# Folding crop-spraying drone

**Who and why**
- Spraying contractors and farm co-operatives treat small, wet or steep plots where tractors cannot go.
- A crew of one or two drives from plot to plot and flies many short sorties a day.

**Product**
- A battery-powered multi-rotor spraying drone whose arms fold for transport.

**Targets**
- Carries 10 litres (10 kg) of spray liquid.
- Flies 12 minutes fully loaded on a 44.4 V, 16 Ah, 4.4 kg pack. Loaded hover takes 3.1 kW.
- Empties its load within one flight. Swath at least 4 m from 2 m height.
- No more than 20 kg with battery and without liquid, so that two people lift it easily.
- Folded, with its spray gear on, it fits a load space of 900 x 600 x 750 mm.
- One person unfolds it, and changes liquid and battery between flights, without tools.
- Holds height over the crop, detects obstacles ahead and behind, and gives the pilot a forward view at dusk.

**Conditions**
- Spray mist, dust, fertiliser and sun. Protection to IP54 (IEC 60529).
- Survives a 2.5 g landing with a full load, even on one side first.
- The load must stay put when the craft drops suddenly: allow for 2 g upward.

**Volume and cost**
- 2,000 a year.
- Parts and assembly: at most US$2,500, battery included.

**Our shop**
- We mould plastics and assemble by hand; metal parts come from local suppliers.
- Our largest injection press takes parts up to 420 mm across.
- We have no metal welding.

## Design

**What has to be lifted, and by how many rotors**

I start with mass. I allow 17 kg for the craft with its battery, so it takes off at 27 kg. The pack holds 44.4 V x 16 Ah = 710 Wh, and 3.1 kW for 12 minutes uses 620 Wh of it.

With six 610 mm propellers each one lifts 4.5 kg, or 44 N. The ideal hover power is 44^1.5 / sqrt(2 x 1.2 x 0.292 m2) = 350 W a rotor, 2.1 kW in all. At 3.1 kW, propeller, motor and controller together must reach 68 %. At the same weight, four propellers of this size would need sqrt(6/4) = 1.22 times the power, about 3.8 kW, and 12 minutes would take 760 Wh. Even with two arms and motors fewer, about 2.2 kg, it would be some 670 Wh of the pack's 710, which leaves too little reserve. Four larger propellers would restore the disc area but need longer blades and arms, which I have to fold. I take six.

In hover each motor gets 517 W at roughly 4,000 rpm, which is about 1.1 N m after losses. I buy a direct-drive outrunner set rated at 1.6 N m and 3 N m peak, so no gearbox is needed. I estimate 11.8 kg of peak thrust a unit, 2.6 times the full weight in total, but the six would then draw about 324 A through the pack's 250 A slow fuse. If it blows in flight, all six motors stop and the craft falls. Each speed controller must therefore be limited to 40 A, 240 A for the six; the model doesn't have this limit yet. It leaves about 9.7 kg a unit, 2.1 times the full weight; a thrust stand must confirm it.

**Folding six arms into 900 x 600 mm**

Open, the rotors must clear each other. Side arms of 477 mm, swept 25 degrees, and nose and tail arms of 347 mm leave 29 mm between the closest propeller circles.

The simplest fold is to let every arm hang. The short ones can: their hinges stand 409 mm up, so the rotor axis ends 62 mm above the ground. A 477 mm arm hinged at 405 mm would run into the ground. The side arms therefore swing flat along the body, the front pair aft and the rear pair forward. They share the same line in plan, so I set them at 405 and 450 mm. That leaves 15 mm between the 30 mm tubes, and each motor lies beyond the other arm's hinge. Four nylon clips hold them. The blades fold too, and foam holders steady those on four of the rotors.

I size the arms for the motors' thrust without the 40 A limit. A side arm then carries 116 N x 0.449 m = 52 N m at the mouth of its lug. A 30 x 27 mm carbon tube has a section modulus of 912 mm3, so it sees 57 MPa, where such tubes stand several hundred. The nylon stub and collar still have to be calculated. We buy the tubes cut and drilled.

The hinge must be stiff without tools. An over-centre catch is quicker, but a small hook would then take the whole bending moment. I use a threaded collar that closes over the moulded stub and the die-cast lug together. It costs nine turns on each of six arms, and I accept that.

**A body with a hole in the middle**

The liquid is the only mass that changes, so it belongs under the centre of lift. The six rotor axes average x = -12 mm and the liquid sits at about -10 mm, so trim hardly moves as it empties. Battery and tank can't share that place. The battery goes behind; pump, electronics, camera and spray bars go forward against it.

A fixed tank would keep the craft on the ground during filling. A plug-in tank lets the crew fill a spare while the first one flies. It needs an opening of 168 x 186 mm right through the body. A one-piece moulded frame round that opening would be nearly 600 mm long, too large for our press. I split it into two glass-filled nylon housings, joined by two aluminium rails of 25 x 45 mm. If the three rear rotors pull with the same 116 N each, their moment about the middle is 116 x (0.607 + 2 x 0.382) = 159 N m, or 80 N m a rail. With a section modulus of about 3,730 mm3 that is 21 MPa. The rails are hollow, so the rear motor cables and battery leads run inside them. One drilled pattern serves both sides, which saves a second part.

**Keeping the tank in and the liquid moving**

The tank is blow moulded in HDPE with 2.5 mm walls and rests by its shoulders on the rails. Thrown up at 2 g it pulls with 11 kg x 2 x 9.81 = 216 N, and the coupling's spring adds about 20 N. Two spring hooks on opposite corners take 120 N each. They snap in by themselves, and a fingertip under the rail frees them one after the other. Guides centre the tank while a floating dry-break coupling connects the liquid.

For the nozzles I weigh rotary atomisers against pressure nozzles. Atomisers need a motor and driver each, which the cost aim doesn't favour. Four 110-01 flat fans pass about 1.3 L/min at 2 bar, so 10 L takes 7.7 minutes. They hang in pairs under the two front motors, 0.41 and 0.67 m from the centreline, fed by one 5 L/min diaphragm pump and a flow meter.

**Legs without welding**

The gear is 19 mm aluminium tube, 1.5 mm thick, held in moulded tees and sockets. At 2.5 g on one skid each of two legs takes 331 N. The lever to the socket's mouth is 118 mm and the section modulus 337 mm3, so the stress is 116 MPa without help from the braces. 6061-T6 yields near 240. The braces also carry two obstacle radars and one that looks down at the crop.

**Processes at 2,000 a year**

Six motor housings a craft make 12,000 a year. That pays for a die, with only the bearing and stator seats milled; milling them from solid would cost more a piece. Housings, stubs, collars, tees and blades are moulded in PA6-GF30, which asks for draft and even walls. The blades' trailing edges stay 0.8 mm thick so that they fill. The covers are ASA, for the sun; the rear one, our widest moulding at 380 mm, fits the press. Rails are sawn from one extrusion, and tray and electronics plate are cut from sheet.

**Leads, assembly and service**

Each motor has one 7 mm cable inside its tube. It passes the hinge in a rubber bell mouth, and its slack snakes in the tube. Hover draws 70 A; the two battery leads are twisted in the right rail to calm the compass, which hangs under the canopy top.

Housings get their stubs and clips first, then rails and latches join them. Landing gear, pump and board follow, then the arms with finished motors. The rear cover goes on, the leads are plugged into the board, and the canopy closes over them. Propellers are built on the bench and come off whole by four screws. The battery lifts out after one belt and one plug.

**Check against the brief**

- 10 L: to be tested; I estimate 11 L of room in the tank.
- 12 minutes at 3.1 kW: to be tested. If the craft comes out at 18.5 kg, hover rises to about 3.4 kW and takes 95 % of the pack. That reserve is too small: mass must come off, or the buyer allow a larger pack.
- Load emptied in one flight: met, 7.7 of 12 minutes at 2 bar.
- Swath of 4 m: to be tested, since downwash shapes it.
- 20 kg: not shown. I estimate 17 kg, but 18.5 would pass by under a tenth, so the parts' masses must be summed.
- Folded size: met, about 795 x 522 x 647 mm of 900 x 600 x 750, over nozzles, skids and handle.
- No tools: met, all by hand; one person must still try it alone. The collars are slow, the holders are loose parts, and the front arms must open before the tail arm.
- Height, obstacles and view: equipped with three radars and a camera with floodlights; to be tested.
- IP54: to be tested. Sponge seals, gaskets and potted controllers serve it. Pack, plugs, pump and camera still need a rating, and nylon and HDPE grades that stand fertiliser and sun must be chosen.
- 2.5 g landing: not shown. The plain legs pass on paper, but their screw holes sit just inside the sockets, on the most stressed side, and can triple the stress past yield. The screws must move a quarter turn round the leg, and the moulded sockets be calculated.
- 2 g upward: not shown. The latches' 1.8 mm spring arms must be calculated for 120 N, then tested.
- US$2,500: not costed; suppliers' prices are still needed. Pressure nozzles, cast motor housings and the common rail serve it.

One more weak spot: even with the 40 A limit, full throttle draws about 240 A. That is close to the rating of the 250 A fuse, on which all six motors hang, and above the 180 A that the battery plugs carry for long, so it is allowed for seconds only. The flight controller must enforce this, and the fuse's time curve be checked.

design.py (build123d, millimetres) builds the pieces and their assembly, and ends with product, the parts list, where each made piece names the folder of its shop programs. Its other words: bodies: what moves as one, the first standing still; joins: how the copies of a body hold; joints: a tree, each at 0 in the pose drawn; stops: copies that meet at the end of a range; cables: drawn only; order: each copy with the way it comes from, and how far; show: about six seconds of the product at work; limbs: a latch, tab or flap that bends as part of its piece; carries: the load of its use; yearly: how many are made in a year; spec: the ratings, loads, sizes and flows of such a product; drives: what moves each axis; tools: tool points with their payload; balances: it walks, flies, swims or balances. Part 1 of 5:

FILE: design.py
"""The nose points to -x."""

import math
from contextlib import contextmanager

from build123d import *


CUT, COMMON = Mode.SUBTRACT, Mode.INTERSECT
SIDES = (1, -1)
DRAFT, DEEP_DRAFT = 1.0, 0.6  # degrees; the second on tall walls and in seats
SHUT_OFF = 3  # degrees, where the two halves of a mould meet in a window
PILOT = {2.9: 2.3}  # hole for thread-forming screws
CLEAR = {2.9: 3.2, 3: 3.4, 4: 4.5}

# Arms and hinges. A hinge's x runs out along the open arm, y toward the side it folds to, z along the bolt.
ARM_D, ARM_WALL = 30, 1.5
EYE = 18  # from the tube's axis to the pivot bolt
PIVOT_D, PIVOT_GRIP = 6, 55  # the plain shoulder of the pivot bolt
PIVOT_BUSH_D, PIVOT_BUSH_LENGTH, PIVOT_FLANGE_D, PIVOT_FLANGE = 8, 5, 12, 1  # a bronze bush in each ear
SWEEP = 25  # of the open side arms from square to the body
SIDE_FOLD, END_FOLD = 90 + SWEEP, 90
SIDE_REACH, END_REACH = 477, 347  # pivot to rotor axis
PIVOT_Y, FRONT_PIVOT_X, REAR_PIVOT_X = 173, -183, 164
NOSE_PIVOT_X, TAIL_PIVOT_X = -294, 260
FRONT_ARM_Z, REAR_ARM_Z, END_ARM_Z = 405, 450, 427
STUB_HALF, FORK_HALF, STUB_FRONT, STUB_TIP, FORK_BACK = 27, 22.3, 14.5, 50, -7.5
SIDE_SEAT, END_SEAT = 40, 20  # from the pivot back to the face that is screwed to the housing
SIDE_MIDDLE, END_MIDDLE, STUB_PITCH = -11, -1, 34  # a stub's four screws stand round its cable hole
HEAD_SEAT, HEAD_ROOM, SPIGOT_D, SPIGOT_LENGTH = 4, 9.6, 7, 2.5  # they go in from outside, two of them through spigots
BACKING, BACKING_THICK, BACKING_OFF, BACKING_HOLE, BACKING_RIBS = 44, 6.35, 9, 23, (12.5, 21.8)  # the tapped plate that takes them, on ribs in the housing
SLOT_PLAY, SLOT_WALL, SLOT_LIP, LEDGE = 0.35, 1.8, 9, 3  # the plate drops into a slot, which holds it in line with the screws
CABLE_HOLE, STUB_BORE, CABLE_Y = 18, 17.5, -3  # both holes pass an XT60 plug
HEEL_Y, HEEL_X, BUFFER = 46, -11, (10, 14)  # the nose and tail arms each fall onto a buffer
TAIL_BUFFER_WIDTH, NOSE_BUFFER_WIDTH = 30, 40  # the nose arm's is hard, and stops its collar short of the camera; the width tells the two apart
WING_SCREWS = [(4, -10), (-24, 22)]
THREAD_D, THREAD_ROOT, THREAD_PITCH, THREAD_CREST, THREAD_PLAY = 40, 38, 3, 0.8, 0.2  # a shallow 40 x 3 thread, half on the stub and half on the lug
THREAD_FIRST = 16.5  # where its first turn crosses the lug
LUG_D, LUG_BACK, LUG_END, EYE_D, EYE_HALF = 34, 0.2, 28, 12, 22.3
TUBE_FROM, TUBE_SHORT = 3, 46  # the tube starts just beyond the pivot and ends short of the rotor axis
LUG_CHEEK, LUG_PIN_AT, LUG_PIN_D, LUG_PIN_LENGTH = 19.2, (9, 4), 3, 6  # a pin lies flush in each cheek and ends in the tube's wall, clear of the cable
MOUTH_D, MOUTH_RECESS, THROAT_D = 20, (24, 1.2), 9  # the lug's mouth, the recess for the flange of its grommet, and the grommet's bore
COLLAR_D, COLLAR_LENGTH, COLLAR_LOCKED, COLLAR_RING_X, COLLAR_EAR = 46, 46, 15, 41, 6.5
COLLAR_GROOVE = 16.85  # radius; it squeezes an O-ring 29 x 2 just enough to keep the collar where it is left
COLLAR_SCREWS = [(x, y) for x in (9.5, 28) for y in (-24.3, 24.3)]
CLIP_WIDTH, CLIP_RISE, CLIP_PLATE = 14, 39, 3
CLIP_SCREWS = [(x, z) for x in (-11, 11) for z in (-18, 18)]
FRONT_CLIP_X, REAR_CLIP_X = -111, 103
HOSE_CLIP_X = 202

# Propulsion unit: origin on the rotor axis at the height of the tube, x outward, z up in flight.
POD_D, POD_WALL, POD_TOP, LID_DEPTH, FIN_DEPTH, POD_TAIL = 70, 2.5, 10, 11, 15, 88
POD_TILT = 1.5  # each unit leans about its arm, to help the craft turn
POD_SCREWS = [(x, y) for x in (-21, 21) for y in (-21, 21)]
CLAMP_SCREWS = [(x, y) for x in (-81, -72) for y in (-20.5, 20.5)]
CLAMP_EAR, POD_GAP, POD_GASKET = 5.5, 0.8, 1  # the screws draw pod and lid across the gap, onto tube and gasket
POD_SPACER_D, SADDLE_D = 5, ARM_D - 0.06  # spacers limit the squeeze of the gasket; the saddle grips the tube
PEG_X, PEG_D = -62, 4  # a peg in the saddle enters the tube: it sets the lean, and holds against turning and pulling off
BUNG_LENGTH, TUBE_DRAIN_D = 14, 3  # a bung shuts the tube between peg and pod; what runs down the tube leaves before it, opposite the peg
WEEP = (4, 1.2)  # a groove under the lamp drains the pod, level or hanging
PHASE_Y, PHASE_HOLE, PHASE_D, PHASE_Z, PHASE_PLUG_AT = 24, 12, 3, -1.5, (3, -20.5)  # three wires loop from a grommet to a plug on the controller
LAMP_WIDTH, LAMP_HEIGHT, POD_NOSE = 24, 8, 44
LAMP_WINDOW = LAMP_WIDTH + 1.1  # at the lid's rim; it narrows toward the fins
TOWER_D, TOWER_TOP, STATOR_Z, STATOR_D, STATOR_HEIGHT = 26, 32, 14, 62, 18
SHAFT_D, BEARING_D, BEARING_WIDTH, TOWER_BORE = 10, 22, 6, 19.5  # bearing 6900
LOW_BEARING_Z, TOP_BEARING_Z = POD_TOP - POD_WALL, TOWER_TOP - BEARING_WIDTH
LOW_SEAT, TOP_SEAT = BEARING_D - 0.01, BEARING_D + 0.01  # M7 for the bearing that takes the thrust, H7 for the one that floats
WAVE_WASHER = (17.8, 21.6, 0.3, 1.2)  # bore, outside, sheet and working height; it preloads both bearings
JOURNAL_D = SHAFT_D + 0.004  # k5
SHAFT_END, SHAFT_HEAD_D, SHAFT_HEAD = 5, 13, 2
BELL_D, BELL_TOP, BELL_ROOF, YOKE_BORE, YOKE_Z, YOKE_TOP = 71, 40, 2, 68, 12, 35
VENTS, VENT_WIDTH, VENT_FROM = 12, 8, 24  # channels under the bell's roof pump air up through the windings and out at the rim
WINDING_R, WINDING_ROOM = 24.6, 11.1  # a ring-shaped pocket in the bell clears the ends of the coils
HUB_SCREWS, HUB_EAR = [(x, y) for x in (-13.5, 13.5) for y in (-6, 6)], 5
HUB_THICK, HUB_WIDTH, BLADE_PIVOT, ROOT_THICK, WASHER_THICK, ROOT_PLAY = 10, 22, 26, 6, 0.6, 0.1
STRAP_WIDTH, STRAP_THICK, STRAP_SCREWS = 18.5, 3.42, [(0, -11.5), (0, 11.5)]
BUSH_D, BUSH_LENGTH, BUSH_SUNK = 8, 12, 1.3  # a steel bush stands in hub and strap, and takes a blade's pull in double shear
CORD, BLADE_RING_D, RING_GROOVE = 1.5, 14, (2.2, 1.1)  # an O-ring in the hub, squeezed by a fifth, gives the blade its friction
HUB_TOP = BELL_TOP + HUB_THICK
BLADE_Z = HUB_TOP + ROOT_PLAY + WASHER_THICK + ROOT_THICK / 2
STRAP_Z = BLADE_Z + ROOT_THICK / 2 + WASHER_THICK
ROOT_HEEL = 10.5  # a flat for the gate
BLADE_TOE = 2.5  # folded blades close in by this angle each
# From the bolt: station, chord, pitch angle, thickness, nose, trailing edge, undercamber, rise. 24 x 8 inch; the trailing edge is the thinnest that fills
BLADE = [(12, 22, 0, 6, 6, 6, 0, 0), (22, 26, 6, 5.4, 4, 3.6, 0.1, 0), (33, 36, 14, 4.8, 2.4, 1.7, 0.5, 0.3), (46, 46, 19, 4.4, 1.6, 0.9, 1, 0.8), (62, 50, 19, 4.2, 1.4, 0.8, 1.4, 1.3),
         (85, 49, 16, 3.9, 1.3, 0.8, 1.4, 1.8), (115, 46, 13, 3.5, 1.2, 0.8, 1.3, 2.2), (150, 42, 10.5, 3.1, 1.1, 0.8, 1.1, 2.5), (185, 37, 9, 2.7, 1, 0.8, 0.9, 2.7),
         (218, 32, 7.5, 2.3, 1, 0.8, 0.8, 2.8), (246, 27, 7, 2, 0.9, 0.8, 0.6, 2.9), (266, 21, 6, 1.7, 0.9, 0.8, 0.4, 3), (279, 14, 6, 1.4, 0.9, 0.8, 0.2, 3)]
HOLDER_X, HOLDER_THICK = 210, 12

# Body
WALL, COVER_WALL = 3, 2  # inside corners are rounded with half the wall
TOWER_HALF, TOWER_WALL, TOWER_BOSS = 7.4, 2.5, 10  # hollow screw towers in the front housing
GATE_TAB = (24, 1.5)  # width and reach; at the back of the canopy, it keeps the gate's scar off the seal
FLOOR_Z, FLANK = 360, 130
FRONT_BACK, REAR_FRONT = -86, 82  # the tank stands between these faces
RIM = [(-360, 516), (-181, 433), (-96, 440), (-40, 440)]  # the line on which the canopy sits
REAR_RIM = REAR_ARM_Z + STUB_HALF
SEAL_GAP, SEAL_THICK = 2, 3  # canopy and rear cover squeeze a sponge strip on the rim of their housing
RAIL_Y, RAIL_WIDTH, RAIL_Z, RAIL_HEIGHT, RAIL_HALF, RAIL_WALL, RAIL_FOOT, RAIL_LAND = 105.5, 25, 372, 45, 142, 2, 8, 5
RAIL_INSIDE, RAIL_TOP = RAIL_Y - RAIL_WIDTH / 2, RAIL_Z + RAIL_HEIGHT
LIMITER_D, LIMITER_BORE, LIMITER_PRESS = 6.5, 4.5, 0.05  # a steel sleeve round each rail screw takes its preload past the nylon of housing and leg socket
LINER_WALL, LINER_DEPTH, LINER_FLANGE = 1.3, 5, 1.5  # keeps the leads off the sawn ends of a rail
BAY_END, BAY_HALF, BAY_CORNER = 178, 90, 3
# Each pair of side arms bends a bulkhead: x, half width and height of its dip, and of its shoulders
FRONT_BULKHEAD, REAR_BULKHEAD = (-221, (26, 397), (84, 440)), (198, (34, 424), (84, REAR_RIM - SEAL_GAP - 2))
TRAY_Z, TRAY_TOP, SHEET = 344, 402, 1.9
TRAY_SCREWS = [(x, 394) for x in (98, 132)]
BELT_X, BELT_Z, BELT_WIDTH, BELT_THICK, BELT_SLOT = 115, 355, 20, 1.2, (24, 3)  # the belt that holds the battery down
CANOPY_SCREWS = [(-292, 42, 488), (-216, 103, 456), (-97, 46, 447)]  # x, y, height of the seat; the last pair lies under the tank
COVER_SCREWS = [(250, 30, REAR_RIM + 18)]
PLATE_Z, PLATE_SCREWS, WINDOW_X, PLATE_WINDOW = 444, [(-240, 42), (-108, 76)], -189, (150, 12)
INLET_AT, INLET_SIZE, INLET_SCREWS, POLE_PITCH, DECK_Z = (191, 24), (18, 36), 44, 16, 503
POLE_D, INLET_WELL = 10, (14, 32, 14)  # QS10: the dead pins stand in a well of the inlet, the live contacts lie inside the nose of the battery's plug
SATELLITE_AT, SATELLITE_EAR, SATELLITE_SCREWS = (-180, 0, 528), 3, [(0, -28), (0, 28)]  # its compass hangs under the top of the canopy, far from the battery leads
CHEEK_PANEL = [(33, 14), (76, 22), (93, 62), (16, 30), (33, 30)]  # sunk into the front housing, measured from the middle of a side stub
BOARD_AT, BOARD_SIZE, BOARD_THICK = (-173, 0, 378), (90, 100), 2.0
BOARD_SCREWS = [(x, y) for x in (-39, 39) for y in (-44, 44)]
BOARD_PLUGS = {"front left": (-22, -42, -90), "rear left": (0, -42, -90), "tail": (20, -42, -90), "front right": (-26, 42, 90), "rear right": (-9, 42, 90), "battery": (15, 14, 90),
               "nose": (37, 0, 0), "pump": (37, -16, 0), "power module": (37, -31, 0)}  # x, y, and the way the lead leaves
PINS_BACK, PLUG_PINS = 4, {"battery": (POLE_PITCH, 7), "motor": (7.2, 2.7), "small": (5, 1.9)}  # pitch and hole
PUMP_X = -140
PUMP_SCREWS = [(PUMP_X + x, y) for x in (-30, 30) for y in (-28, 28)]
METER_AT, METER_SCREWS = (-199, -10), [(-18, 0), (18, 0)]
MAIN_TEE_AT = (-188, -64)
CAMERA_SCREWS = [(-250, y) for y in (-22, 22)]
ANTENNA_X, ANTENNA_Y = -232, 74
GROMMET_D, LEAD_D = 18, 3
MOTOR_CABLE_D, BATTERY_LEAD_D = 7, 8.5  # two 12 AWG cores and a throttle pair in a braided sleeve; one 6 AWG silicone wire for each pole
GROMMETS = {"Nose grommet": ((-234, 0), 2), "Pump grommet": ((-128, 76), 5)}  # place, and number of leads

# Landing gear
LEG_D, LEG_WALL = 19.05, 1.5
LEG_X, SPLAY, SKID_Z, SKID_HALF = 115, 22, 17, 291
LEG_LENGTH = (FLOOR_Z - SKID_Z) / math.cos(math.radians(SPLAY))  # skid axis to the underside of the housing
TRACK_HALF = RAIL_Y + LEG_LENGTH * math.sin(math.radians(SPLAY))
LEG_FROM, LEG_TO = 11, LEG_LENGTH - 12
BRACE_UP, BRACE_SHORT = 132, 17  # along the leg; from the leg's axis to the brace's end
BRACE_Z = SKID_Z + BRACE_UP * math.cos(math.radians(SPLAY))
BRACE_HALF = TRACK_HALF - BRACE_UP * math.sin(math.radians(SPLAY))
TEE_D, TEE_EAR, TEE_GAP = 26, 6.6, 0.25
SKID_TEE_EARS, SKID_TEE_SCREWS = [(-15.5, 36), (15.5, 36)], (0, 17)
SKID_TEE_WEB = [(16, 9), (16, 13), (14.2, 16), (13.6, 21), (13.8, 27), (15.5, 31), (17, 33)]  # sweeps from the skid's barrel up to an ear
BRACE_TEE_EARS, BRACE_SCREW = [(21, 25), (23, -8)], 30
SOCKET_DEPTH, SOCKET_FLANGE, SOCKET_SCREWS = 54, 4, (22, 41)
FLANGE_SCREWS = [(x, y) for x in (-21, 21) for y in (-6.5, 6.5)]
SOCKET_RIBS = [(0, 15), (35, 21.5), (145, 21.5), (180, 15)]  # angle and reach of the ribs that flare up to the flange, between the washers
SLEEVE_D, SLEEVE_BORE, SLEEVE_FROM = 34, 18.5, 133
RADAR_Y, RADAR_LEAN, RADAR_WIDTH, RADAR_FLANGE, BRACKET_WALL, SHELF_DROP = 100, 12, 76, 5, 3, 36
RADAR_OFF, SHELF_AT = 30, -20  # from the brace to the obstacle radar's back, and to the terrain radar's middle
RADAR_SCREWS = [(x, y) for x in (-24, 24) for y in (-33, 33)]

# Tank
TANK_WALL, TANK_ROUND, TANK_BLEND = 2.5, 8, 2.4
NECK_AT, NECK_LEAN, NECK_D, NECK_HEIGHT, RING_Z = (-98, 0, 582), 17, 100, 42, 10.7
CHANNEL_HALF, CHANNEL_Y, CHANNEL_SPLAY, CHANNEL_FLARE = 20.5, 70, 10, 4  # its floor is flared at the lower end, to find the guides
SUMP_Z, SUMP_SLOPE, DRAIN_D, DRAIN_Z, DRAIN_BORE = 207, 9, 40, 189, 20
FOOT_X, FOOT_Y, FOOT_Z = 57, 56, 170
COUPLING_Y, COUPLING_BORE, COUPLING_D, COUPLING_FLOAT, PUSH_IN = 81.5, 12, 13, 1.2, 13  # the socket floats twice as far as the tank can shift
DIP_D, DIP_WALL, DIP_BEND, DIP_RISE, DIP_LEAN, DIP_END = 7.938, 0.7, 24, 18, 10, DRAIN_Z + 15.5  # a rigid 5/16 inch tube from the coupling down to the drain
GUIDE_Z, GUIDE_HEIGHT, GUIDE_WALL, GUIDE_PLAY, GUIDE_SCREWS = 374, 30, 3, 0.6, [(x, 14) for x in (-11, 11)]
GUIDE_ROOM = (17.6, 15)  # half the width of the room in a guide, and the height of its leaning sides
BEVEL_END, BEVEL_SIDE = (75, 68), (55, 90)  # where a bevelled corner of the tank's leg meets its end and its side
LEDGE_Z, LEDGE_DRAFT, LEDGE_ROUND = RAIL_Z, 4, 1.5  # behind the rails, two opposite bevels have a notch, whose ledge a latch holds down
NOTCH_DEPTH, NOTCH_FLOOR, NOTCH_ROUND = 5, 3.5, 1
HOOK_REACH, HOOK_LAND, HOOK_RAMP, HOOK_PLAY, HOOK_WALL = 4, 1.5, 25, 0.8, 3  # into the notch; its tip; its lead-in, in degrees; over the ledge; its wall
LATCH_WIDTH, LATCH_ARM, LATCH_GAP, LATCH_ASIDE, LATCH_SWING = 12, 1.8, 1.5, 5, 8  # the spring arm, off the bevel and toward the rail from its middle; degrees until the rail stops it
LATCH_TOP, LATCH_BRIDGE, LATCH_ROUND, LATCH_FOOT, LATCH_PLATE, LATCH_EDGES = 415, 4, 1.5, 383, 3, (-7.5, 4)  # a bridge joins the arm to a plate on the rail, whose edges are measured from its screw
LATCH_X, LATCH_SCREW_Z, LATCH_PEG_Z, LATCH_PEG_D, LATCH_PEG_LENGTH, LATCH_PEG_PLAY = 77.5, 396, (388, 408), 4, 1.9, 0.2  # two pegs in the rail locate it and take its load
TAB_DROP, TAB_REACH = 1, 7.5  # the release tab flares away from the tank at 45 degrees
CAP_D, CAP_HEIGHT, CAP_WALL, RING_HEIGHT, GASKET, SQUEEZE = 116, 23, 2.5, 12, 3, 0.6
RING_CHAMFER, RING_ROOM = 0.8, 0.3  # the tether ring clicks in under a bead: both slope at 45 degrees, with this room between them
RIDGE, RIDGE_FOOT, RIDGE_CREST, CAP_PLAY, SKIRT = 1.5, 2.8, 1, 0.25, 19.8  # of the moulded cap threads
TANK_LIFT = 340  # until the feet clear the covers
CAP_LEAD, CAP_DEPTH = 10, 14.3  # two starts, whose lower ends lie this far under the mouth
NECK_LUGS, DRAIN_LUGS = (NECK_D, 4, 36), (DRAIN_D, 4, 50)  # diameter, count and angle

# Spray bars, in the frame of their propulsion unit
MOUNT_FLANGE, MOUNT_DEPTH, POST_TOP, POST_SCREW_Z = 5, 56, -32, -58
POST_ROOM, POST_CORNER, POST_EASED = 1.5, 1.2, 30  # the post and its gate end clear of the socket's floor, and its edges are eased for the socket's corners
BAR_THICK, BAR_WALL, BAR_EYE_D, BAR_EYE_HEIGHT = 16, 2.5, 18.4, 22
BAR_BLEND, BAR_RIM, BAR_COVER = 10, 1.3, 1.8  # a cover lies flush in a rebate of the bar, and closes it to a box
BAR_RIB, BAR_RIBS, BAR_CORNER = 1.6, ((-165, -125, -85, -45, 20, 50), (-90, -120)), 1.8  # ribs across the legs and across the post
NOZZLES = [(-210, -186), (81, -220)]
SHANK_D, SKIRT_D, SKIRT_DEPTH = 13, 17, 9  # a nozzle's plain shank turns in its slit eye until the fan is aimed; a screw across the slit then holds it
PINCH_SLIT, PINCH_EAR, PINCH_Y = 1.5, 3, 12
HOSE_TEE_AT = (-10, -157)


def slope(degrees):
    return math.tan(math.radians(degrees))


def polar(length, degrees):
    return length * math.cos(math.radians(degrees)), length * math.sin(math.radians(degrees))


def mirrored(points):
    """Each point, and its twin across y = 0."""
    return [(p[0], side * p[1], *p[2:]) for p in points for side in SIDES]


def level(z, way=1):
    return Plane((0, 0, z), x_dir=(1, 0, 0), z_dir=(0, 0, way))


def pad(outline, plane, height, draft=0, radius=0, both=False, mode=Mode.ADD):
    """Feature: a polygon, extruded from a plane."""
    anticlockwise = sum(a[0] * b[1] - a[1] * b[0] for a, b in zip(outline, outline[1:] + outline[:1])) > 0
    with BuildSketch(plane) as sketch:
        Polygon(*(outline if anticlockwise else outline[::-1]), align=None)
        if radius:
            fillet(sketch.vertices(), radius)
    return extrude(sketch.sketch, abs(height), dir=plane.z_dir * math.copysign(1, height), taper=draft, both=both, mode=mode)


def between(x0, x1, y0, y1):
    return [(x0, y0), (x1, y0), (x1, y1), (x0, y1)]


def block(length, width, z0, z1, radius=0, at=(0, 0), mode=Mode.ADD, draft=0):
    """Feature: an upright box with rounded corners."""
    return pad(between(at[0] - length / 2, at[0] + length / 2, at[1] - width / 2, at[1] + width / 2), level(z0), z1 - z0, draft, radius, mode=mode)


def pegs(places, way, d, length, draft=0, mode=Mode.ADD):
    """Feature: round bosses or holes that run from each place along way, and narrow by the draft."""
    with Locations(*[Plane(at, z_dir=way).location for at in places]):
        if draft:
            return Cone(d / 2, d / 2 - length * slope(draft), length, align=(Align.CENTER, Align.CENTER, Align.MIN), mode=mode)
        return Cylinder(d / 2, length, align=(Align.CENTER, Align.CENTER, Align.MIN), mode=mode)


def turned(profile, axis=Axis.Z, toward=(1, 0, 0), arc=360, mode=Mode.ADD):
    """Feature: a profile of (radius, station) pairs, revolved about the axis from the side toward."""
    plane = Plane(axis.position, x_dir=toward, z_dir=Vector(toward).cross(axis.direction))
    with BuildSketch(plane) as sketch:
        Polygon(*profile, align=None)
    return revolve(sketch.sketch, axis, arc, mode=mode)


def faceted(facets, inset=0, rim=None, radius=0):
    """A convex body, symmetric about y = 0, whose flat faces each pass through three corners.
    inset moves the faces inward; with rim, upright ones also get draft below that height; radius rounds the edges."""
    corners = [Vector(p) for facet in facets for p in facet]
    middle = sum((Vector(p.X, 0, p.Z) for p in corners), Vector()) / len(corners)
    body = Solid.make_box(1200, 1200, 1200, Plane(middle - Vector(600, 600, 600)))
    for facet in facets:
        for side in SIDES:
            a, b, c = (Vector(x, side * y, z) for x, y, z in facet)
            out = (b - a).cross(c - a).normalized()
            out = out if out.dot(a - middle) > 0 else -out
            if rim and abs(out.Z) < 1e-6:
                a, out = Vector(a.X, a.Y, rim), (out - Vector(0, 0, slope(DEEP_DRAFT))).normalized()
            if side > 0 or abs(out.Y) > 1e-6:
                body = body.split(Plane(a - out * (inset + radius), z_dir=out), Keep.BOTTOM)
    return body.offset_3d([], radius, kind=Kind.ARC) if radius else body


def rounded(room, radius):
    """A room with its corners rounded: all that a ball of this radius reaches in it. A negative radius fills the creases of a body."""
    return room.solid().offset_3d([], -radius, kind=Kind.INTERSECTION).offset_3d([], radius, kind=Kind.ARC)


def hinge_frame(pivot, out, fold):
    return Plane(Vector(pivot) - Vector(fold) * EYE, x_dir=out, z_dir=Vector(out).cross(Vector(fold))).location


def side_hinge(end, side):
    """end: -1 at the front, 1 at the rear."""
    across, along = polar(1, SWEEP)
    pivot = (FRONT_PIVOT_X, side * PIVOT_Y, FRONT_ARM_Z) if end < 0 else (REAR_PIVOT_X, side * PIVOT_Y, REAR_ARM_Z)
    return hinge_frame(pivot, (end * along, side * across, 0), (-end * across, side * along, 0))


HINGES = {"nose": hinge_frame((NOSE_PIVOT_X, 0, END_ARM_Z - EYE), (-1, 0, 0), (0, 0, -1)), "tail": hinge_frame((TAIL_PIVOT_X, 0, END_ARM_Z - EYE), (1, 0, 0), (0, 0, -1)),
          "front left": side_hinge(-1, -1), "front right": side_hinge(-1, 1), "rear left": side_hinge(1, -1), "rear right": side_hinge(1, 1)}


def point(frame, *at):
    return (frame * Pos(*at)).position


def heading(frame, *way):
    return point(frame, *way) - frame.position


def cheek(hinge):
    """The upright face of a housing that carries a side stub."""
    return [tuple(point(HINGES[hinge], -SIDE_SEAT, y, z)) for y, z in ((0, 0), (-40, 0), (0, 20))]


def is_end(arm):
    return arm in ("nose", "tail")


def stub_root(side):
    """In a hinge's frame: x of the face that meets the housing, y of the cable hole in it, and y and z of the screws; the first two pass the spigots."""
    seat, middle = (SIDE_SEAT, SIDE_MIDDLE) if side else (END_SEAT, END_MIDDLE)
    return -seat, middle, [(middle - a * STUB_PITCH / 2, b * STUB_PITCH / 2) for a in SIDES for b in SIDES]


def stub_seat(hinge):
    """On the housing's outer face, in the middle of the cable hole: y upward, z into the housing."""
    root, middle, _ = stub_root(not is_end(hinge))
    inward = heading(HINGES[hinge], -1, 0, 0)
    return Plane(point(HINGES[hinge], root, middle, 0), x_dir=Vector(0, 0, 1).cross(inward), z_dir=inward)


def hinges_of(end):
    return ("nose", "front left", "front right") if end < 0 else ("tail", "rear left", "rear right")


def clip_frame(end, side):
    """x along the held tube, y out from the flank, z toward the jaws."""
    x, z = (FRONT_CLIP_X, REAR_ARM_Z - CLIP_RISE) if end < 0 else (REAR_CLIP_X, FRONT_ARM_Z + CLIP_RISE)
    return Plane((x, side * FLANK, z), x_dir=(-end * side, 0, 0), z_dir=(0, 0, -end)).location


def rail_screws(end):
    return [(end * LEG_X + x, side * RAIL_Y + y) for side in SIDES for x, y in FLANGE_SCREWS]


def wall_at(z, rim):
    """Thickness of a housing's upright wall, which is drafted inside."""
    return WALL + (rim - z) * slope(DEEP_DRAFT)


def wing_screws():
    return [point(HINGES[hinge], x, y, 0) for hinge in ("rear left", "rear right") for x, y in WING_SCREWS]


# ---------------------------------------------------------------- Body

FLANK_FACET = [(0, FLANK, 400), (50, FLANK, 400), (0, FLANK, 450)]
FRONT_RIM = 480
FRONT_FACETS = [
    [(-100, 0, FLOOR_Z), (-200, 0, FLOOR_Z), (-100, 50, FLOOR_Z)],  # floor
    [(FRONT_BACK, 0, 400), (FRONT_BACK, 50, 400), (FRONT_BACK, 0, 450)],  # back
    FLANK_FACET, cheek("front right"),
    [(-314, 0, 494), (-288, 79, 482), (-271, 0, FLOOR_Z)],  # nose
    [(-278, 0, 396), (-278, 40, 396), (-257, 0, FLOOR_Z)],  # chin
    [(-268, 89, 424), (-254, 62, FLOOR_Z), (-240, 102, FLOOR_Z)],  # jaw
    [(-100, 0, 520), (-200, 0, 520), (-100, 50, 520)]]
REAR_FACETS = [
    [(100, 0, FLOOR_Z), (140, 0, FLOOR_Z), (100, 50, FLOOR_Z)],  # floor
    [(REAR_FRONT, 0, 400), (REAR_FRONT, 50, 400), (REAR_FRONT, 0, 450)],  # front
    FLANK_FACET, cheek("rear right"),
    [(206, 109, 430), (260, 56, REAR_RIM), (243, 50, 410)],  # quarter
    [(272, 0, REAR_RIM), (261, 56, REAR_RIM), (247, 0, 395)],  # tail
    [(147, 0, FLOOR_Z), (147, 50, FLOOR_Z), (247, 0, 392)],  # belly
    [(143, 130, 364), (206, 109, 418), (200, 60, 377)],  # haunch
    [(100, 0, 520), (200, 0, 520), (100, 50, 520)]]
CANOPY_FACETS = [
    [(-315, 0, 497), (-163, 0, 563), (-154, 85, 551)],  # roof
    [(-315.5, 0, 491), (-288.5, 82, 479), (-309.5, 0, 503)],  # brow
    [(-289, 80, 483), (-154, 85, 551), (-181, 130, 433)],  # side
    [(-154, 85, 551), (-181, 130, 433), (-88, 131, 453)],  # rear of the side
    [(-88, 0, 454), (-88, 50, 454), (-154, 0, 552)],  # slope under the tank
    [(FRONT_BACK, 0, 438), (FRONT_BACK, 50, 438), (FRONT_BACK - 1, 0, 460)],  # back
    [(-100, FLANK, 433), (-150, FLANK, 433), (-100, FLANK - 1, 463)],  # skirt
    [(-100, 0, 420), (-200, 0, 420), (-100, 50, 420)]]
COVER_BELOW = [(150, 0, REAR_RIM - 10), (200, 0, REAR_RIM - 10), (150, 50, REAR_RIM - 10)]
COVER_FACETS = [
    [  # deck
        COVER_BELOW, [(100, 0, DECK_Z), (200, 0, DECK_Z), (100, 50, DECK_Z)], [(REAR_FRONT, 0, REAR_RIM), (REAR_FRONT, 50, REAR_RIM), (REAR_FRONT + 1, 0, DECK_Z)],
        [(100, FLANK + 1, REAR_RIM), (200, FLANK + 1, REAR_RIM), (100, 116, DECK_Z)], [(212, 122, REAR_RIM), (262, 58, REAR_RIM), (200, 112, DECK_Z)],
        [(258, 0, REAR_RIM), (258, 50, REAR_RIM), (240, 0, DECK_Z)]],
    [  # wings
        COVER_BELOW, [(150, 120, 492), (200, 120, 492), (170, 190, 484)], [(150, 0, 494), (200, 0, 494), (150, 50, 494)],
        [(119, 131, REAR_RIM), (160, 187, REAR_RIM), (121, 130, 490)], [(160, 187, REAR_RIM), (176, 190, REAR_RIM), (160, 185, 490)],
        [(176, 190, REAR_RIM), (220, 156, REAR_RIM), (175, 188, 490)], [(220, 156, REAR_RIM), (220, 100, REAR_RIM), (218, 156, 490)],
        [(116, 0, REAR_RIM), (116, 50, REAR_RIM), (118, 0, 490)]],
    [  # tail hump
        COVER_BELOW, [(215, 0, 514), (245, 0, 514), (215, 40, 514)], [(274, 0, REAR_RIM), (263, 58, REAR_RIM), (250, 0, 514)],
        [(210, 62, REAR_RIM), (260, 62, REAR_RIM), (210, 50, 514)], [(196, 0, REAR_RIM), (196, 50, REAR_RIM), (214, 0, 514)]]]


def above_rim(lift=0, way=1, mode=Mode.PRIVATE):
    """All that lies above the canopy's seat, or below it."""
    return pad([*[(x, z + lift) for x, z in RIM], (RIM[-1][0], 450 + way * 200), (RIM[0][0], 450 + way * 200)], Plane.XZ, 200, both=True, mode=mode)


def niche(hinge, grow=0):
    """The recess in which the nose or tail stub sits; grown, the wall round it."""
    x, half = stub_seat(hinge).origin.X, STUB_HALF + WALL / 2 + grow
    way, top = math.copysign(1, x), END_ARM_Z + 25 + grow
    if grow:
        return pad(between(x - way * wall_at(FLOOR_Z, top), x + way * 60, -half - 1.5, half + 1.5), level(FLOOR_Z), top - FLOOR_Z, DEEP_DRAFT, mode=Mode.PRIVATE)
    return rounded(pad(between(-half - 1, half + 1, 340, top + 1), Plane.YZ.offset(x + way * 57), -way * 57, DRAFT, mode=Mode.PRIVATE), WALL / 2)


def bay(grow=0, mode=Mode.PRIVATE):
    """The battery bay, which widens downward; grown, the wall round it."""
    half = BAY_HALF + (RAIL_Z - 330) * slope(DEEP_DRAFT) - 0.1 + grow
    return pad(between(40, BAY_END + 1 + grow, -half, half), level(330), 220, DEEP_DRAFT, 0 if grow else BAY_CORNER, mode=mode)


def front_room(inset=WALL):
    return faceted(FRONT_FACETS, inset, FRONT_RIM) - niche("nose", inset)


def rear_room(inset=WALL):
    return faceted(REAR_FACETS, inset, REAR_RIM) - niche("tail", inset) - bay(inset)


def floor_ribs(xs, ys, room):
    """Feature: a grid of ribs on a housing's floor, up to the rails."""
    with BuildPart() as grid:
        for x in xs:
            pad([(x - 1.1, FLOOR_Z), (x + 1.1, FLOOR_Z), (x + 0.9, RAIL_Z), (x - 0.9, RAIL_Z)], Plane.XZ, FLANK, both=True)
        for y in ys:
            pad([(y - 1.1, FLOOR_Z), (y + 1.1, FLOOR_Z), (y + 0.9, RAIL_Z), (y - 0.9, RAIL_Z)], Plane.YZ, 300, both=True)
        add(room, mode=COMMON)
    add(grid.part)


def rib(outline, x, thick):
    """An upright rib across the body, drafted from its top."""
    top = max(z for _, z in outline)
    grow = (top - FLOOR_Z + 1) * slope(DEEP_DRAFT)
    wedge = pad([(x - thick / 2, top + 1), (x + thick / 2, top + 1), (x + thick / 2 + grow, FLOOR_Z), (x - thick / 2 - grow, FLOOR_Z)], Plane.XZ, 200, both=True, mode=Mode.PRIVATE)
    return wedge & pad(outline, Plane.YZ.offset(x), 5, both=True, mode=Mode.PRIVATE)


def bulkhead(x, dip, shoulder):
    """The wall between a pair of side stubs."""
    half = [dip, shoulder, (FLANK, shoulder[1]), (FLANK, FLOOR_Z)]
    return rib([*half, *[(-y, z) for y, z in half[::-1]]], x, 2)


def stiffeners(end, within):
    """Feature: from each flank a gusset, and a rib under its rail."""
    beside = RAIL_INSIDE + RAIL_WIDTH + 0.5
    gusset = [(RAIL_INSIDE + 2, FLOOR_Z), (RAIL_INSIDE + 2.3, RAIL_Z), (beside, RAIL_Z), (beside + 0.3, 392), (FLANK - 1, 425), (FLANK - 1, FLOOR_Z)]
    for side in SIDES:
        add(rib([(side * y, z) for y, z in gusset], end * (LEG_X + FLANGE_SCREWS[-1][0]), 2.6) & within)
        add(rib(between(side * (RAIL_INSIDE + 4), side * (FLANK - 1), FLOOR_Z, RAIL_Z), end * (LEG_X + FLANGE_SCREWS[0][0]), 2.6) & within)


def rail_window(end, side, mode=Mode.PRIVATE):
    face = Plane.YZ.offset(FRONT_BACK if end < 0 else REAR_FRONT)
    return pad(between(side * (RAIL_INSIDE - 0.1), side * (RAIL_INSIDE + RAIL_WIDTH + 0.3), RAIL_Z - 0.1, RAIL_TOP + 0.3), face, end * 5, DRAFT, mode=mode)


def rail_seats(end):
    """Feature: windows for the rails in the wall toward the tank, bosses under them, and the holes for the clips."""
    pegs([(x, y, FLOOR_Z + 1) for x, y in rail_screws(end)], (0, 0, 1), 11, RAIL_Z - FLOOR_Z - 1, DRAFT)
    pegs([(x, y, FLOOR_Z) for x, y in rail_screws(end)], (0, 0, 1), LIMITER_D - LIMITER_PRESS, RAIL_Z - FLOOR_Z, mode=CUT)
    pegs([(x, y, FLOOR_Z) for x, y in rail_screws(end)], (0, 0, 1), LIMITER_D + 0.7, 0.8, 30, CUT)
    for side in SIDES:
        rail_window(end, side, CUT)
        pegs([point(clip_frame(end, side), x, 0, z) for x, z in CLIP_SCREWS], (0, -side, 0), CLEAR[3], 5, mode=CUT)


# Screw towers for the avionics plate and the canopy: x, y, top, how far it reaches to join a wall, and which way
TOWERS = [*[(x, y, PLATE_Z, 0, 0) for x, y in mirrored(PLATE_SCREWS)],
          *[(x, y, z, 8.6, math.copysign(90 + SWEEP, y)) for x, y, z in mirrored(CANOPY_SCREWS[1:2])],
          *[(x, y, z, 9.6, 0) for x, y, z in mirrored(CANOPY_SCREWS[2:])]]


def tower(x, y, z, reach, turn):
    """The outside of a screw tower, up to its boss."""
    foot = Plane(Pos(x, y, FLOOR_Z + 1) * Rot(0, 0, turn))
    return pad(between(-TOWER_HALF, reach or TOWER_HALF, -TOWER_HALF, TOWER_HALF), foot, z - TOWER_BOSS - FLOOR_Z - 1, DEEP_DRAFT, mode=Mode.PRIVATE)


def tower_core(x, y, z, reach, turn):
    """Its hollow, which is open below."""
    foot, half = Plane(Pos(x, y, FLOOR_Z - TOWER_WALL) * Rot(0, 0, turn)), TOWER_HALF - TOWER_WALL
    return rounded(pad(between(-half, 5.6 if reach else half, -half, half), foot, z - TOWER_BOSS - FLOOR_Z, DEEP_DRAFT, mode=Mode.PRIVATE), TOWER_WALL / 2)


def pilots(places, way, depth, screw=2.9):
    """Feature: blind holes for thread-forming screws."""
    pegs(places, way, PILOT[screw] + 0.1, depth, 0.5, CUT)


UNDER_SCREWS = [*PUMP_SCREWS, *CAMERA_SCREWS, MAIN_TEE_AT, *[(METER_AT[0] + x, METER_AT[1] + y) for x, y in METER_SCREWS]]


def housing_holes(end):
    """The holes that are drilled in a jig: (where, along, diameter, depth)."""
    holes = []
    for hinge in hinges_of(end):
        seat, (root, _, screws) = stub_seat(hinge), stub_root(not is_end(hinge))
        holes += [(point(HINGES[hinge], root, y, z), seat.z_dir, SPIGOT_D + 0.1 if k < 2 else CLEAR[4], BACKING_OFF + 1) for k, (y, z) in enumerate(screws)]
        holes += [(seat.origin, seat.z_dir, CABLE_HOLE, 7)]
    if end > 0:
        holes += [(Vector(x, side * (BAY_HALF - 1), z), Vector(0, side, 0), CLEAR[4], 7) for x, z in TRAY_SCREWS for side in SIDES]
    return holes


def backing_ribs(end, within):
    """Feature: behind each stub a slot, open at the top, for its backing plate: four upright ribs in front, a ledge on the inner two, and a lipped wall at each side."""
    top, ledge = BACKING / 2, BACKING_OFF + LEDGE
    wall, lip = (size + SLOT_PLAY + BACKING * slope(0.5) for size in (BACKING / 2, BACKING_OFF + BACKING_THICK))  # at the top, where the draft has widened the slot
    channel = [(wall, BACKING_OFF - SLOT_WALL), (wall + SLOT_WALL, BACKING_OFF - SLOT_WALL), (wall + SLOT_WALL, lip), (wall, lip + SLOT_WALL), (wall - SLOT_LIP, lip + SLOT_WALL),
               (wall - SLOT_LIP, lip), (wall, lip)]
    for hinge in hinges_of(end):
        seat = stub_seat(hinge)
        low = FLOOR_Z - seat.origin.Z
        grow = (top - low) * slope(0.5)
        from_above = Plane(seat.origin + (0, 0, top), x_dir=seat.x_dir, z_dir=(0, 0, -1))
        with BuildPart() as ribs:
            to_tower = [(-math.copysign(BACKING_RIBS[1] + 1.4, seat.x_dir.X), 0.9, BACKING_OFF)] * hinge.startswith("front")  # closes the slit beside the canopy's tower
            for x, half, depth in [(side * x, half, depth) for x, half, depth in zip(BACKING_RIBS, (0.9, 1.2), (ledge + 2, BACKING_OFF)) for side in SIDES] + to_tower:
                pad([(x - half, top), (x + half, top), (x + half + grow, low), (x - half - grow, low)], seat.offset(1.5), depth - 1.5)
            side_view = [(0, top), (BACKING_OFF, top), (BACKING_OFF, -top - 0.1), (ledge, -top - 0.1), (ledge + grow, low), (0, low)]
            pad(side_view, Plane(seat.origin, x_dir=seat.z_dir, z_dir=-seat.x_dir), BACKING, both=True, mode=COMMON)
            for side in SIDES:
                in_the_way = hinge.startswith("rear") and side * seat.x_dir.X > 0  # the cables pass round the battery bay here: a plain stop
                outline = [*channel[:2], (wall + SLOT_WALL, ledge), (wall, ledge)] if in_the_way else channel
                pad([(side * x, depth) for x, depth in outline], from_above, top - low, -0.5)
            pad(between(0.1 - wall, wall - 0.1, BACKING_OFF + 0.1, lip - 0.1), from_above.offset(1.2), -1.2, -30, mode=CUT)  # lead-in
            add(within, mode=COMMON)
        add(ribs.part)


def waffle(x0, x1, z0, z1, columns, rows):
    """Feature: a grid of low ribs on each flank, under the clip."""
    width, height = (x1 - x0 - 2) / columns, (z1 - z0 - 2) / rows
    for side in SIDES:
        flank = Plane.XZ.offset(-side * FLANK)
        pad(between(x0, x1, z0, z1), flank, -side * 2, 8)
        for x, z in [(x0 + 2 + i * width, z0 + 2 + k * height) for i in range(columns) for k in range(rows)]:
            pad(between(x, x + width - 2, z, z + height - 2), flank.offset(-side * 2), side * 2, 5, mode=CUT)


def make_front_housing(drilled=True):
    with BuildPart() as housing:
        add(faceted(FRONT_FACETS))
        add(niche("nose"), mode=CUT)
        add(rounded(front_room() - [tower(*sizes) for sizes in TOWERS] - bulkhead(*FRONT_BULKHEAD), WALL / 2), mode=CUT)
        above_rim(-SEAL_GAP, mode=CUT)
        floor_ribs((-194, -170), (-64, -28, 28, 64), faceted(FRONT_FACETS, WALL / 2))
        stiffeners(-1, faceted(FRONT_FACETS, WALL / 2))
        rail_seats(-1)
        backing_ribs(-1, faceted(FRONT_FACETS, WALL / 2) - niche("nose", WALL / 2))
        waffle(FRONT_CLIP_X - 20, FRONT_CLIP_X + 20, FLOOR_Z + 5, REAR_ARM_Z - CLIP_RISE - 24.5, 4, 2)
        for hinge in hinges_of(-1)[1:]:
            seat = stub_seat(hinge)
            pad([(-math.copysign(x, seat.x_dir.X), y) for x, y in CHEEK_PANEL], seat, 1, 45, mode=CUT)
        add([tower_core(*sizes) for sizes in TOWERS], mode=CUT)
        pegs([sizes[:3] for sizes in TOWERS], (0, 0, -1), 6.4, TOWER_BOSS + 1, -DRAFT)
        pilots([sizes[:3] for sizes in TOWERS], (0, 0, -1), TOWER_BOSS)
        for x, y, z in mirrored(CANOPY_SCREWS[:1]):  # bosses on the sloping nose
            add(Solid.make_cone(3.6, 3.1, 44, Plane((x, y, z - 44))) & faceted(FRONT_FACETS, WALL / 2))
            pilots([(x, y, z)], (0, 0, -1), 14)
        board = [(BOARD_AT[0] + x, BOARD_AT[1] + y, BOARD_AT[2]) for x, y in BOARD_SCREWS]
        pegs(board, (0, 0, -1), 6.5, BOARD_AT[2] - FLOOR_Z - 1, -DRAFT)
        pilots(board, (0, 0, -1), 14)
        pegs([(x, y, FLOOR_Z + 1) for x, y in UNDER_SCREWS], (0, 0, 1), 7, 12, DRAFT)
        pilots([(x, y, FLOOR_Z) for x, y in UNDER_SCREWS], (0, 0, 1), 11)
        pegs(mirrored([(ANTENNA_X, ANTENNA_Y, FLOOR_Z)]), (0, 0, 1), 6.4, WALL, mode=CUT)
        pegs([(*at, FLOOR_Z) for at, _ in GROMMETS.values()], (0, 0, 1), GROMMET_D, WALL, mode=CUT)
        for at, way, d, depth in housing_holes(-1) if drilled else []:
            pegs([at - way], way, d, depth, mode=CUT)
    return housing.part


def make_rear_housing(drilled=True):
    with BuildPart() as housing:
        add(faceted(REAR_FACETS))
        under_wing = REAR_ARM_Z - STUB_HALF
        for x, reach, foot in ((136, 146, 376), (151, 162, 384), (166, 168, 396)):  # gussets under the side stubs
            for side in SIDES:
                add(Solid.make_loft([Wire.make_polygon([(x + dx, side * y, z) for dx, z in ((-t, low), (t, low), (t, top), (-t, top))])
                                     for y, t, low, top in ((118, 1.9, foot, under_wing), (reach, 1.2, under_wing - 4, under_wing - 0.7))], ruled=True) - faceted(REAR_FACETS, 1))
        add(niche("tail"), mode=CUT)
        bay(mode=CUT)
        add(rounded(rear_room() - bulkhead(*REAR_BULKHEAD), WALL / 2), mode=CUT)
        pad(between(0, 300, -200, 200), level(REAR_RIM - SEAL_GAP), 60, mode=CUT)
        stiffeners(1, faceted(REAR_FACETS, WALL / 2))
        rail_seats(1)
        backing_ribs(1, faceted(REAR_FACETS, WALL / 2) - niche("tail", WALL / 2))
        waffle(REAR_CLIP_X - 17, REAR_CLIP_X + 17, FLOOR_Z + 5, FRONT_ARM_Z + CLIP_RISE - 24.5, 2, 3)
        for x, y, z in mirrored(COVER_SCREWS):  # bosses on the sloping tail
            add(Solid.make_cone(3.9, 3.1, z - 420, Plane((x, y, 420))) & faceted(REAR_FACETS, WALL / 2) - niche("tail", WALL / 2))
            pilots([(x, y, z)], (0, 0, -1), 22)
        for at, way, d, depth in housing_holes(1) if drilled else []:
            pegs([at - way], way, d, depth, mode=CUT)
    return housing.part

def screw_wells(seats, within):
    """Feature: a sunk seat for each screw of a cover."""
    for x, y, z in seats:
        add(Solid.make_cone(5, 5.7, 40, Plane((x, y, z))) & within)
        pegs([(x, y, z + COVER_WALL)], (0, 0, 1), 6.6, 50, -DRAFT, CUT)
        pegs([(x, y, z)], (0, 0, 1), CLEAR[2.9], COVER_WALL, mode=CUT)


def make_canopy():
    with BuildPart() as canopy:
        add(faceted(CANOPY_FACETS))
        pad(between(FRONT_BACK - 1, FRONT_BACK + GATE_TAB[1], -GATE_TAB[0] / 2, GATE_TAB[0] / 2), level(RIM[-1][1]), COVER_WALL, DRAFT)
        add(faceted(CANOPY_FACETS, COVER_WALL, radius=COVER_WALL / 2), mode=CUT)
        screw_wells(mirrored(CANOPY_SCREWS), faceted(CANOPY_FACETS, COVER_WALL / 2))
        bosses = [Vector(SATELLITE_AT) + (x, y, SATELLITE_EAR) for x, y in SATELLITE_SCREWS]
        with BuildPart():  # for the satellite receiver
            pegs(bosses, (0, 0, 1), 5.8, 30, -0.5)
            add(faceted(CANOPY_FACETS, COVER_WALL / 2), mode=COMMON)
        pilots(bosses, (0, 0, 1), 17.5)
        above_rim(mode=COMMON)
    return canopy.part


def cover_body(inset=0):
    deck, wings, hump = (faceted(facets, inset) for facets in COVER_FACETS)
    return deck + wings + hump - pad(between(40, BAY_END + inset, -BAY_HALF - inset + 0.5, BAY_HALF + inset - 0.5), level(520), -60, DRAFT, mode=Mode.PRIVATE)


COVER_SEATS = [*mirrored(COVER_SCREWS), *[(at.X, at.Y, REAR_RIM) for at in wing_screws()]]


def make_rear_cover():
    with BuildPart() as cover:
        add(rounded(cover_body(), -COVER_WALL / 2))
        add(rounded(cover_body(COVER_WALL), COVER_WALL / 2), mode=CUT)
        with BuildPart():  # a rib that follows the housing's rim and presses its seal
            for inset, draft, mode in ((0.8, -0.5, Mode.ADD), (2.1, 0.5, CUT)):
                extrude(section(faceted(REAR_FACETS[2:], inset), level(REAR_RIM - SEAL_GAP), mode=Mode.PRIVATE), 40, dir=(0, 0, 1), taper=draft, mode=mode)
            add(cover_body(COVER_WALL / 2), mode=COMMON)
        screw_wells(COVER_SEATS, cover_body(COVER_WALL / 2))
        x, y = INLET_AT
        block(INLET_SIZE[0] + 0.2, INLET_SIZE[1] + 0.2, DECK_Z - COVER_WALL, DECK_Z, 3, INLET_AT, CUT)  # QS10 panel socket
        pegs([(x, y + side * INLET_SCREWS / 2, DECK_Z) for side in SIDES], (0, 0, -1), CLEAR[3], COVER_WALL, mode=CUT)
        pad(between(0, 300, -200, 200), level(REAR_RIM), -60, mode=CUT)
    return cover.part


def make_canopy_seal():
    with BuildPart() as seal:
        add(faceted(FRONT_FACETS) - front_room())
        above_rim(-SEAL_GAP, mode=COMMON)
        above_rim(SEAL_THICK - SEAL_GAP, mode=CUT)
    return seal.part


def make_cover_seal():
    with BuildPart() as seal:
        add(faceted(REAR_FACETS) - bay() - rear_room())
        pad(between(0, 300, -200, 200), level(REAR_RIM - SEAL_GAP), SEAL_THICK, mode=COMMON)
    return seal.part


def rail_section():
    """Outline and hollow of the rail, with a thick foot and a land on its inner wall for the screws."""
    half = RAIL_WIDTH / 2
    outline = [(-half + 1, 0), (half - 1, 0), (half, 1), (half, RAIL_HEIGHT - 2), (half - 2, RAIL_HEIGHT), (-half + 0.5, RAIL_HEIGHT), (-half, RAIL_HEIGHT - 0.5), (-half, 1)]
    wall, land = RAIL_WALL - half, RAIL_LAND - half
    return outline, [*between(wall, -wall, RAIL_FOOT, RAIL_HEIGHT - RAIL_WALL - 0.5), (wall, 28), (land, 27), (land, 13), (wall, 12)]


def rail_holes():
    """Both rails are alike, so each is drilled for the tray at both ends: (where, along, diameter, depth, tap)."""
    inner = -RAIL_WIDTH / 2
    return ([((end * LEG_X + x, y, 0), (0, 0, 1), 3.3, RAIL_FOOT, 4) for end in SIDES for x, y in FLANGE_SCREWS]
            + [((end * x, inner, z - RAIL_Z), (0, 1, 0), 3.3, RAIL_LAND, 4) for end in SIDES for x, z in TRAY_SCREWS]
            + [((x, inner, GUIDE_Z + z - RAIL_Z), (0, 1, 0), 2.5, RAIL_LAND, 3) for x, z in GUIDE_SCREWS]
            + [((LATCH_X, inner, LATCH_SCREW_Z - RAIL_Z), (0, 1, 0), 2.5, RAIL_LAND, 3)]
            + [((LATCH_X, inner, z - RAIL_Z), (0, 1, 0), LATCH_PEG_D + LATCH_PEG_PLAY, wall, None) for z, wall in zip(LATCH_PEG_Z, (RAIL_LAND, RAIL_WALL))])


def make_rail():
    outline, hollow = rail_section()
    with BuildPart() as rail:
        pad(outline, Plane.YZ, RAIL_HALF, both=True)
        pad(hollow, Plane.YZ, RAIL_HALF, both=True, mode=CUT)
        for at, way, d, depth, tap in rail_holes():
            pegs([at], way, tap or d, depth, mode=CUT)
    return rail.part


def make_rail_liner():
    """z = 0 meets the end of the rail, whose foot is at y = 0. It is notched on both sides for the rail's land, so it fits either end."""
    wide, narrow, low, high = RAIL_WIDTH / 2 - RAIL_WALL + 0.05, RAIL_WIDTH / 2 - RAIL_LAND + 0.05, RAIL_FOOT - 0.05, RAIL_HEIGHT - RAIL_WALL - 0.45
    half = [(wide, low), (wide, 12), (narrow, 13), (narrow, 27), (wide, 28), (wide, high)]
    with BuildPart() as liner:
        pad(between(-RAIL_WIDTH / 2, RAIL_WIDTH / 2, 2, RAIL_HEIGHT - 0.5), Plane.XY, LINER_FLANGE, radius=2)
        pad([*half, *[(-x, y) for x, y in half[::-1]]], Plane.XY, -LINER_DEPTH, 0.5)
        pad(between(LINER_WALL - narrow, narrow - LINER_WALL, low + LINER_WALL, high - LINER_WALL), level(-LINER_DEPTH), LINER_DEPTH + LINER_FLANGE, -DRAFT, 2, mode=CUT)
        fillet(liner.faces().sort_by(Axis.Z)[-1].inner_wires()[0].edges(), 1.2)
    return liner.part


TRAY_HALF, TRAY_X, TRAY_RADIUS = BAY_HALF - 0.45, (84, 174), 2.5
LIP_HALF, LIP_TOP = 60, 360  # keeps the battery off the tank
TRAY_SLOTS, TRAY_SLOT = [(x, y) for x in (104, 129, 154) for y in (-52, 0, 52)], (34, 9)


def make_battery_tray():
    with BuildPart() as tray:
        for half, z, radius, mode in ((TRAY_HALF, TRAY_Z, TRAY_RADIUS + SHEET, Mode.ADD), (TRAY_HALF - SHEET, TRAY_Z + SHEET, TRAY_RADIUS, CUT)):
            with BuildSketch(Plane.YZ.offset(TRAY_X[0])) as section:
                Polygon(*between(-half, half, z, TRAY_TOP), align=None)
                fillet(section.vertices().group_by(Axis.Y)[0], radius)
            extrude(amount=TRAY_X[1] - TRAY_X[0], mode=mode)
        for x, z, radius, mode in ((TRAY_X[0] - TRAY_RADIUS - SHEET, TRAY_Z, TRAY_RADIUS + SHEET, Mode.ADD), (TRAY_X[0] - TRAY_RADIUS, TRAY_Z + SHEET, TRAY_RADIUS, CUT)):
            with BuildSketch(Plane.XZ) as section:
                Polygon(*between(x, TRAY_X[0] + 1, z, LIP_TOP), align=None)
                fillet(section.vertices().group_by(Axis.Y)[0].sort_by(Axis.X)[0], radius)
            extrude(amount=LIP_HALF, both=True, mode=mode)
        with BuildSketch(level(TRAY_Z)):
            with Locations(*TRAY_SLOTS):
                SlotOverall(*TRAY_SLOT, rotation=90)
        extrude(amount=SHEET, mode=CUT)
        pegs([(x, -BAY_HALF, z) for x, z in TRAY_SCREWS], (0, 1, 0), CLEAR[4], 2 * BAY_HALF, mode=CUT)
        with BuildSketch(Plane.XZ):
            with Locations((BELT_X, BELT_Z)):
                SlotOverall(*BELT_SLOT)
        extrude(amount=BAY_HALF, both=True, mode=CUT)
    return tray.part


def plate_sketch():
    """The avionics plate, with a window for the leads."""
    with BuildSketch() as sketch:
        half = [(-248, 54), (-208, 88), (-100, 88), (-100, 66), (-110, 60)]
        Polygon(*[(x, -y) for x, y in half], *half[::-1], align=None)
        fillet(sketch.vertices(), 4)
        with Locations(*mirrored(PLATE_SCREWS)):
            Circle(CLEAR[2.9] / 2, mode=CUT)
        with Locations((WINDOW_X, 0)):
            SlotOverall(*PLATE_WINDOW, rotation=90, mode=CUT)
    return sketch.sketch


def make_avionics_plate():
    with BuildPart() as plate:
        extrude(plate_sketch(), SHEET)
    return plate.part


def make_power_board():
    with BuildPart() as board:
        with BuildSketch():
            RectangleRounded(*BOARD_SIZE, 3)
            with Locations(*BOARD_SCREWS):
                Circle(CLEAR[2.9] / 2, mode=CUT)
            for lead, (x, y, angle) in BOARD_PLUGS.items():
                pitch, hole = PLUG_PINS["motor" if lead in HINGES else lead if lead == "battery" else "small"]
                with Locations(*[Pos(x, y) * Rot(0, 0, angle) * Pos(-PINS_BACK, side * pitch / 2) for side in SIDES]):
                    Circle(hole / 2, mode=CUT)
        extrude(amount=BOARD_THICK)
    return board.part


# ---------------------------------------------------------------- Hinges and arms

ROOT_BEND = (FLANK - abs(point(HINGES["front right"], -SIDE_SEAT, 0, 0).Y)) / math.sin(math.radians(SWEEP))  # where a side stub's root turns from cheek to flank


def thread_turns(foot, crest, start, arc, first, count):
    """Part turns of the collar thread about x, over an arc of angles from +y; the first would cross +y at x = first."""
    sunk = foot + math.copysign(0.2, foot - crest)
    half = THREAD_CREST / 2 + abs(sunk - crest) * slope(30)
    with BuildPart(mode=Mode.PRIVATE) as turn:
        with BuildSketch(Plane.XZ) as section:
            Polygon((sunk, -half), (crest, -THREAD_CREST / 2), (crest, THREAD_CREST / 2), (sunk, half), align=None)
        sweep(section.sketch, Edge.make_helix(THREAD_PITCH, THREAD_PITCH * arc / 360, foot), is_frenet=True)
    return [Plane.YZ.offset(first + THREAD_PITCH * (k + start / 360)).location * Rot(0, 0, start) * turn.part for k in range(count)]


def outer_thread(middle, arc, count):
    """Feature: the half of the thread that lies about this angle; a flat at the parting line frees it from the mould."""
    flats = pad(between(0, STUB_TIP, -THREAD_ROOT / 2 - 0.08, THREAD_ROOT / 2 + 0.08), Plane.XY, THREAD_D, DRAFT, both=True, mode=Mode.PRIVATE)
    add([turn & flats for turn in thread_turns(THREAD_ROOT / 2, THREAD_D / 2, middle - arc / 2, arc, THREAD_FIRST, count)])


def behind_seat(side, mode=Mode.PRIVATE):
    """The housing, as a stub meets it."""
    along, across = polar(80, SIDE_FOLD)
    outline = [(-SIDE_SEAT, -90), (-SIDE_SEAT, ROOT_BEND), (along - SIDE_SEAT, across + ROOT_BEND), (-130, across + ROOT_BEND), (-130, -90)] if side else between(-130, -END_SEAT, -90, 90)
    return pad(outline, Plane.XY, 80, both=True, mode=mode)


def fork_room(side):
    """The room between the ears and in the half shell, in which the lug swings. Its back wall is the abutment for the open lug."""
    r, step = LUG_D / 2 + 0.2, EYE - EYE_D / 2 - 3
    back = [(-37, 70), (FORK_BACK, 14)] if side else [(HEEL_X - 0.4, 70), (HEEL_X, 30.5), (FORK_BACK - 0.2, 29.5)]
    fork = pad([(-3, 0), (90, 0), (90, 70), *back, (FORK_BACK, step + 2), (-3, step + 1)], Plane.XY, 30, both=True, mode=Mode.PRIVATE)
    ears = [(0, FORK_HALF), (70, FORK_HALF + 70 * slope(DEEP_DRAFT))]
    fork &= pad([*ears, *[(y, -z) for y, z in ears[::-1]]], Plane.YZ, 100, both=True, mode=Mode.PRIVATE)
    seat = [(0, -3), (r, -3), (r, LUG_END + 5), (ARM_D / 2 + 0.1, LUG_END + 7), (ARM_D / 2 + 0.1, STUB_TIP - 1), (THREAD_ROOT / 2 - 1.5, STUB_TIP), (THREAD_ROOT / 2 - 1.5, 90), (0, 90)]
    abutment = [(-5, -r - 1), (LUG_BACK + slope(DEEP_DRAFT), -r - 1), (LUG_BACK - (r + step) * slope(DEEP_DRAFT), step), (-5, step + 1.3)]
    return fork + turned(seat, Axis.X, (0, 0, 1), 180, Mode.PRIVATE) - pad(abutment, Plane.XY, 30, both=True, mode=Mode.PRIVATE)


def stub_hollow(side):
    """The room in a stub's root, behind the abutment and round the screw bosses, four in a side stub and two in an end stub."""
    root, _, screws = stub_root(side)
    boss = HEAD_ROOM / 2 + 1.9
    plan = ([(-70, -38.4), (1.5, -37.3), (11, -21.5), (11, -3.2), (-3.4, -3), (-3.6, 6.6), (-10.6, 9), (-10.8, 13.3), (-18.5, 28), (-70, 36)] if side
            else [(-30, -20), (-3.4, -19.6), (-3.6, 6.6), (-10.6, 9), (-10.8, 26.6), (-14, 27), (-14.2, HEEL_Y - 3.2), (-30, HEEL_Y - 3)])
    with BuildPart(mode=Mode.PRIVATE) as hollow:
        if side:
            pad(plan, Plane.XY, 30, both=True)
            pad([(-80, -24.1), (15, -23), (15, 23), (-80, 24.1)], Plane.XZ, 60, both=True, mode=COMMON)
            pegs([(-3.4, 0, 0)], (1, 0, 0), LUG_D + 6.4, 20, -DRAFT, CUT)  # barrel round the lug
            for way in SIDES:
                for (x, y), length in zip(WING_SCREWS, (12, 18)):
                    pad(between(y - 2.9, y + 2.9, way * 15, way * 27), Plane.YZ.offset(x - 3.2), length, -DEEP_DRAFT, mode=CUT)
        else:
            pegs([(root - 1, 0, 0)], (1, 0, 0), LUG_D - 3, 20, DRAFT)
            pad(between(-1, HEEL_Y, -23.5, 23.5), Plane.YZ.offset(root - 1), 20, DRAFT)
            pad(plan, Plane.XY, 30, both=True, mode=COMMON)
            pad(between(27, 30, -30, 30), Plane.YZ.offset(root - 1), 20, -DRAFT, mode=CUT)  # ribs behind the heel
            for z in (-8, 8):
                pad(between(28, 60, z - 1.1, z + 1.1), Plane.YZ.offset(root - 1), 20, -DRAFT, mode=CUT)
        for y, z in screws if side else screws[2:]:
            pegs([(root - 6, y, z)], (1, 0, 0), 2 * boss, 70, -0.5, CUT)
            pad(between(y - 4, y + 4, z, 2 * z), Plane.YZ.offset(root - 6), 70, -0.5, mode=CUT)
    return hollow.part


def screw_tunnels(side):
    """The ways for a stub's screws and their driver."""
    root, _, screws = stub_root(side)
    return pegs([(root + HEAD_SEAT, y, z) for y, z in (screws if side else screws[2:])], (1, 0, 0), HEAD_ROOM, 55, -0.5, Mode.PRIVATE)
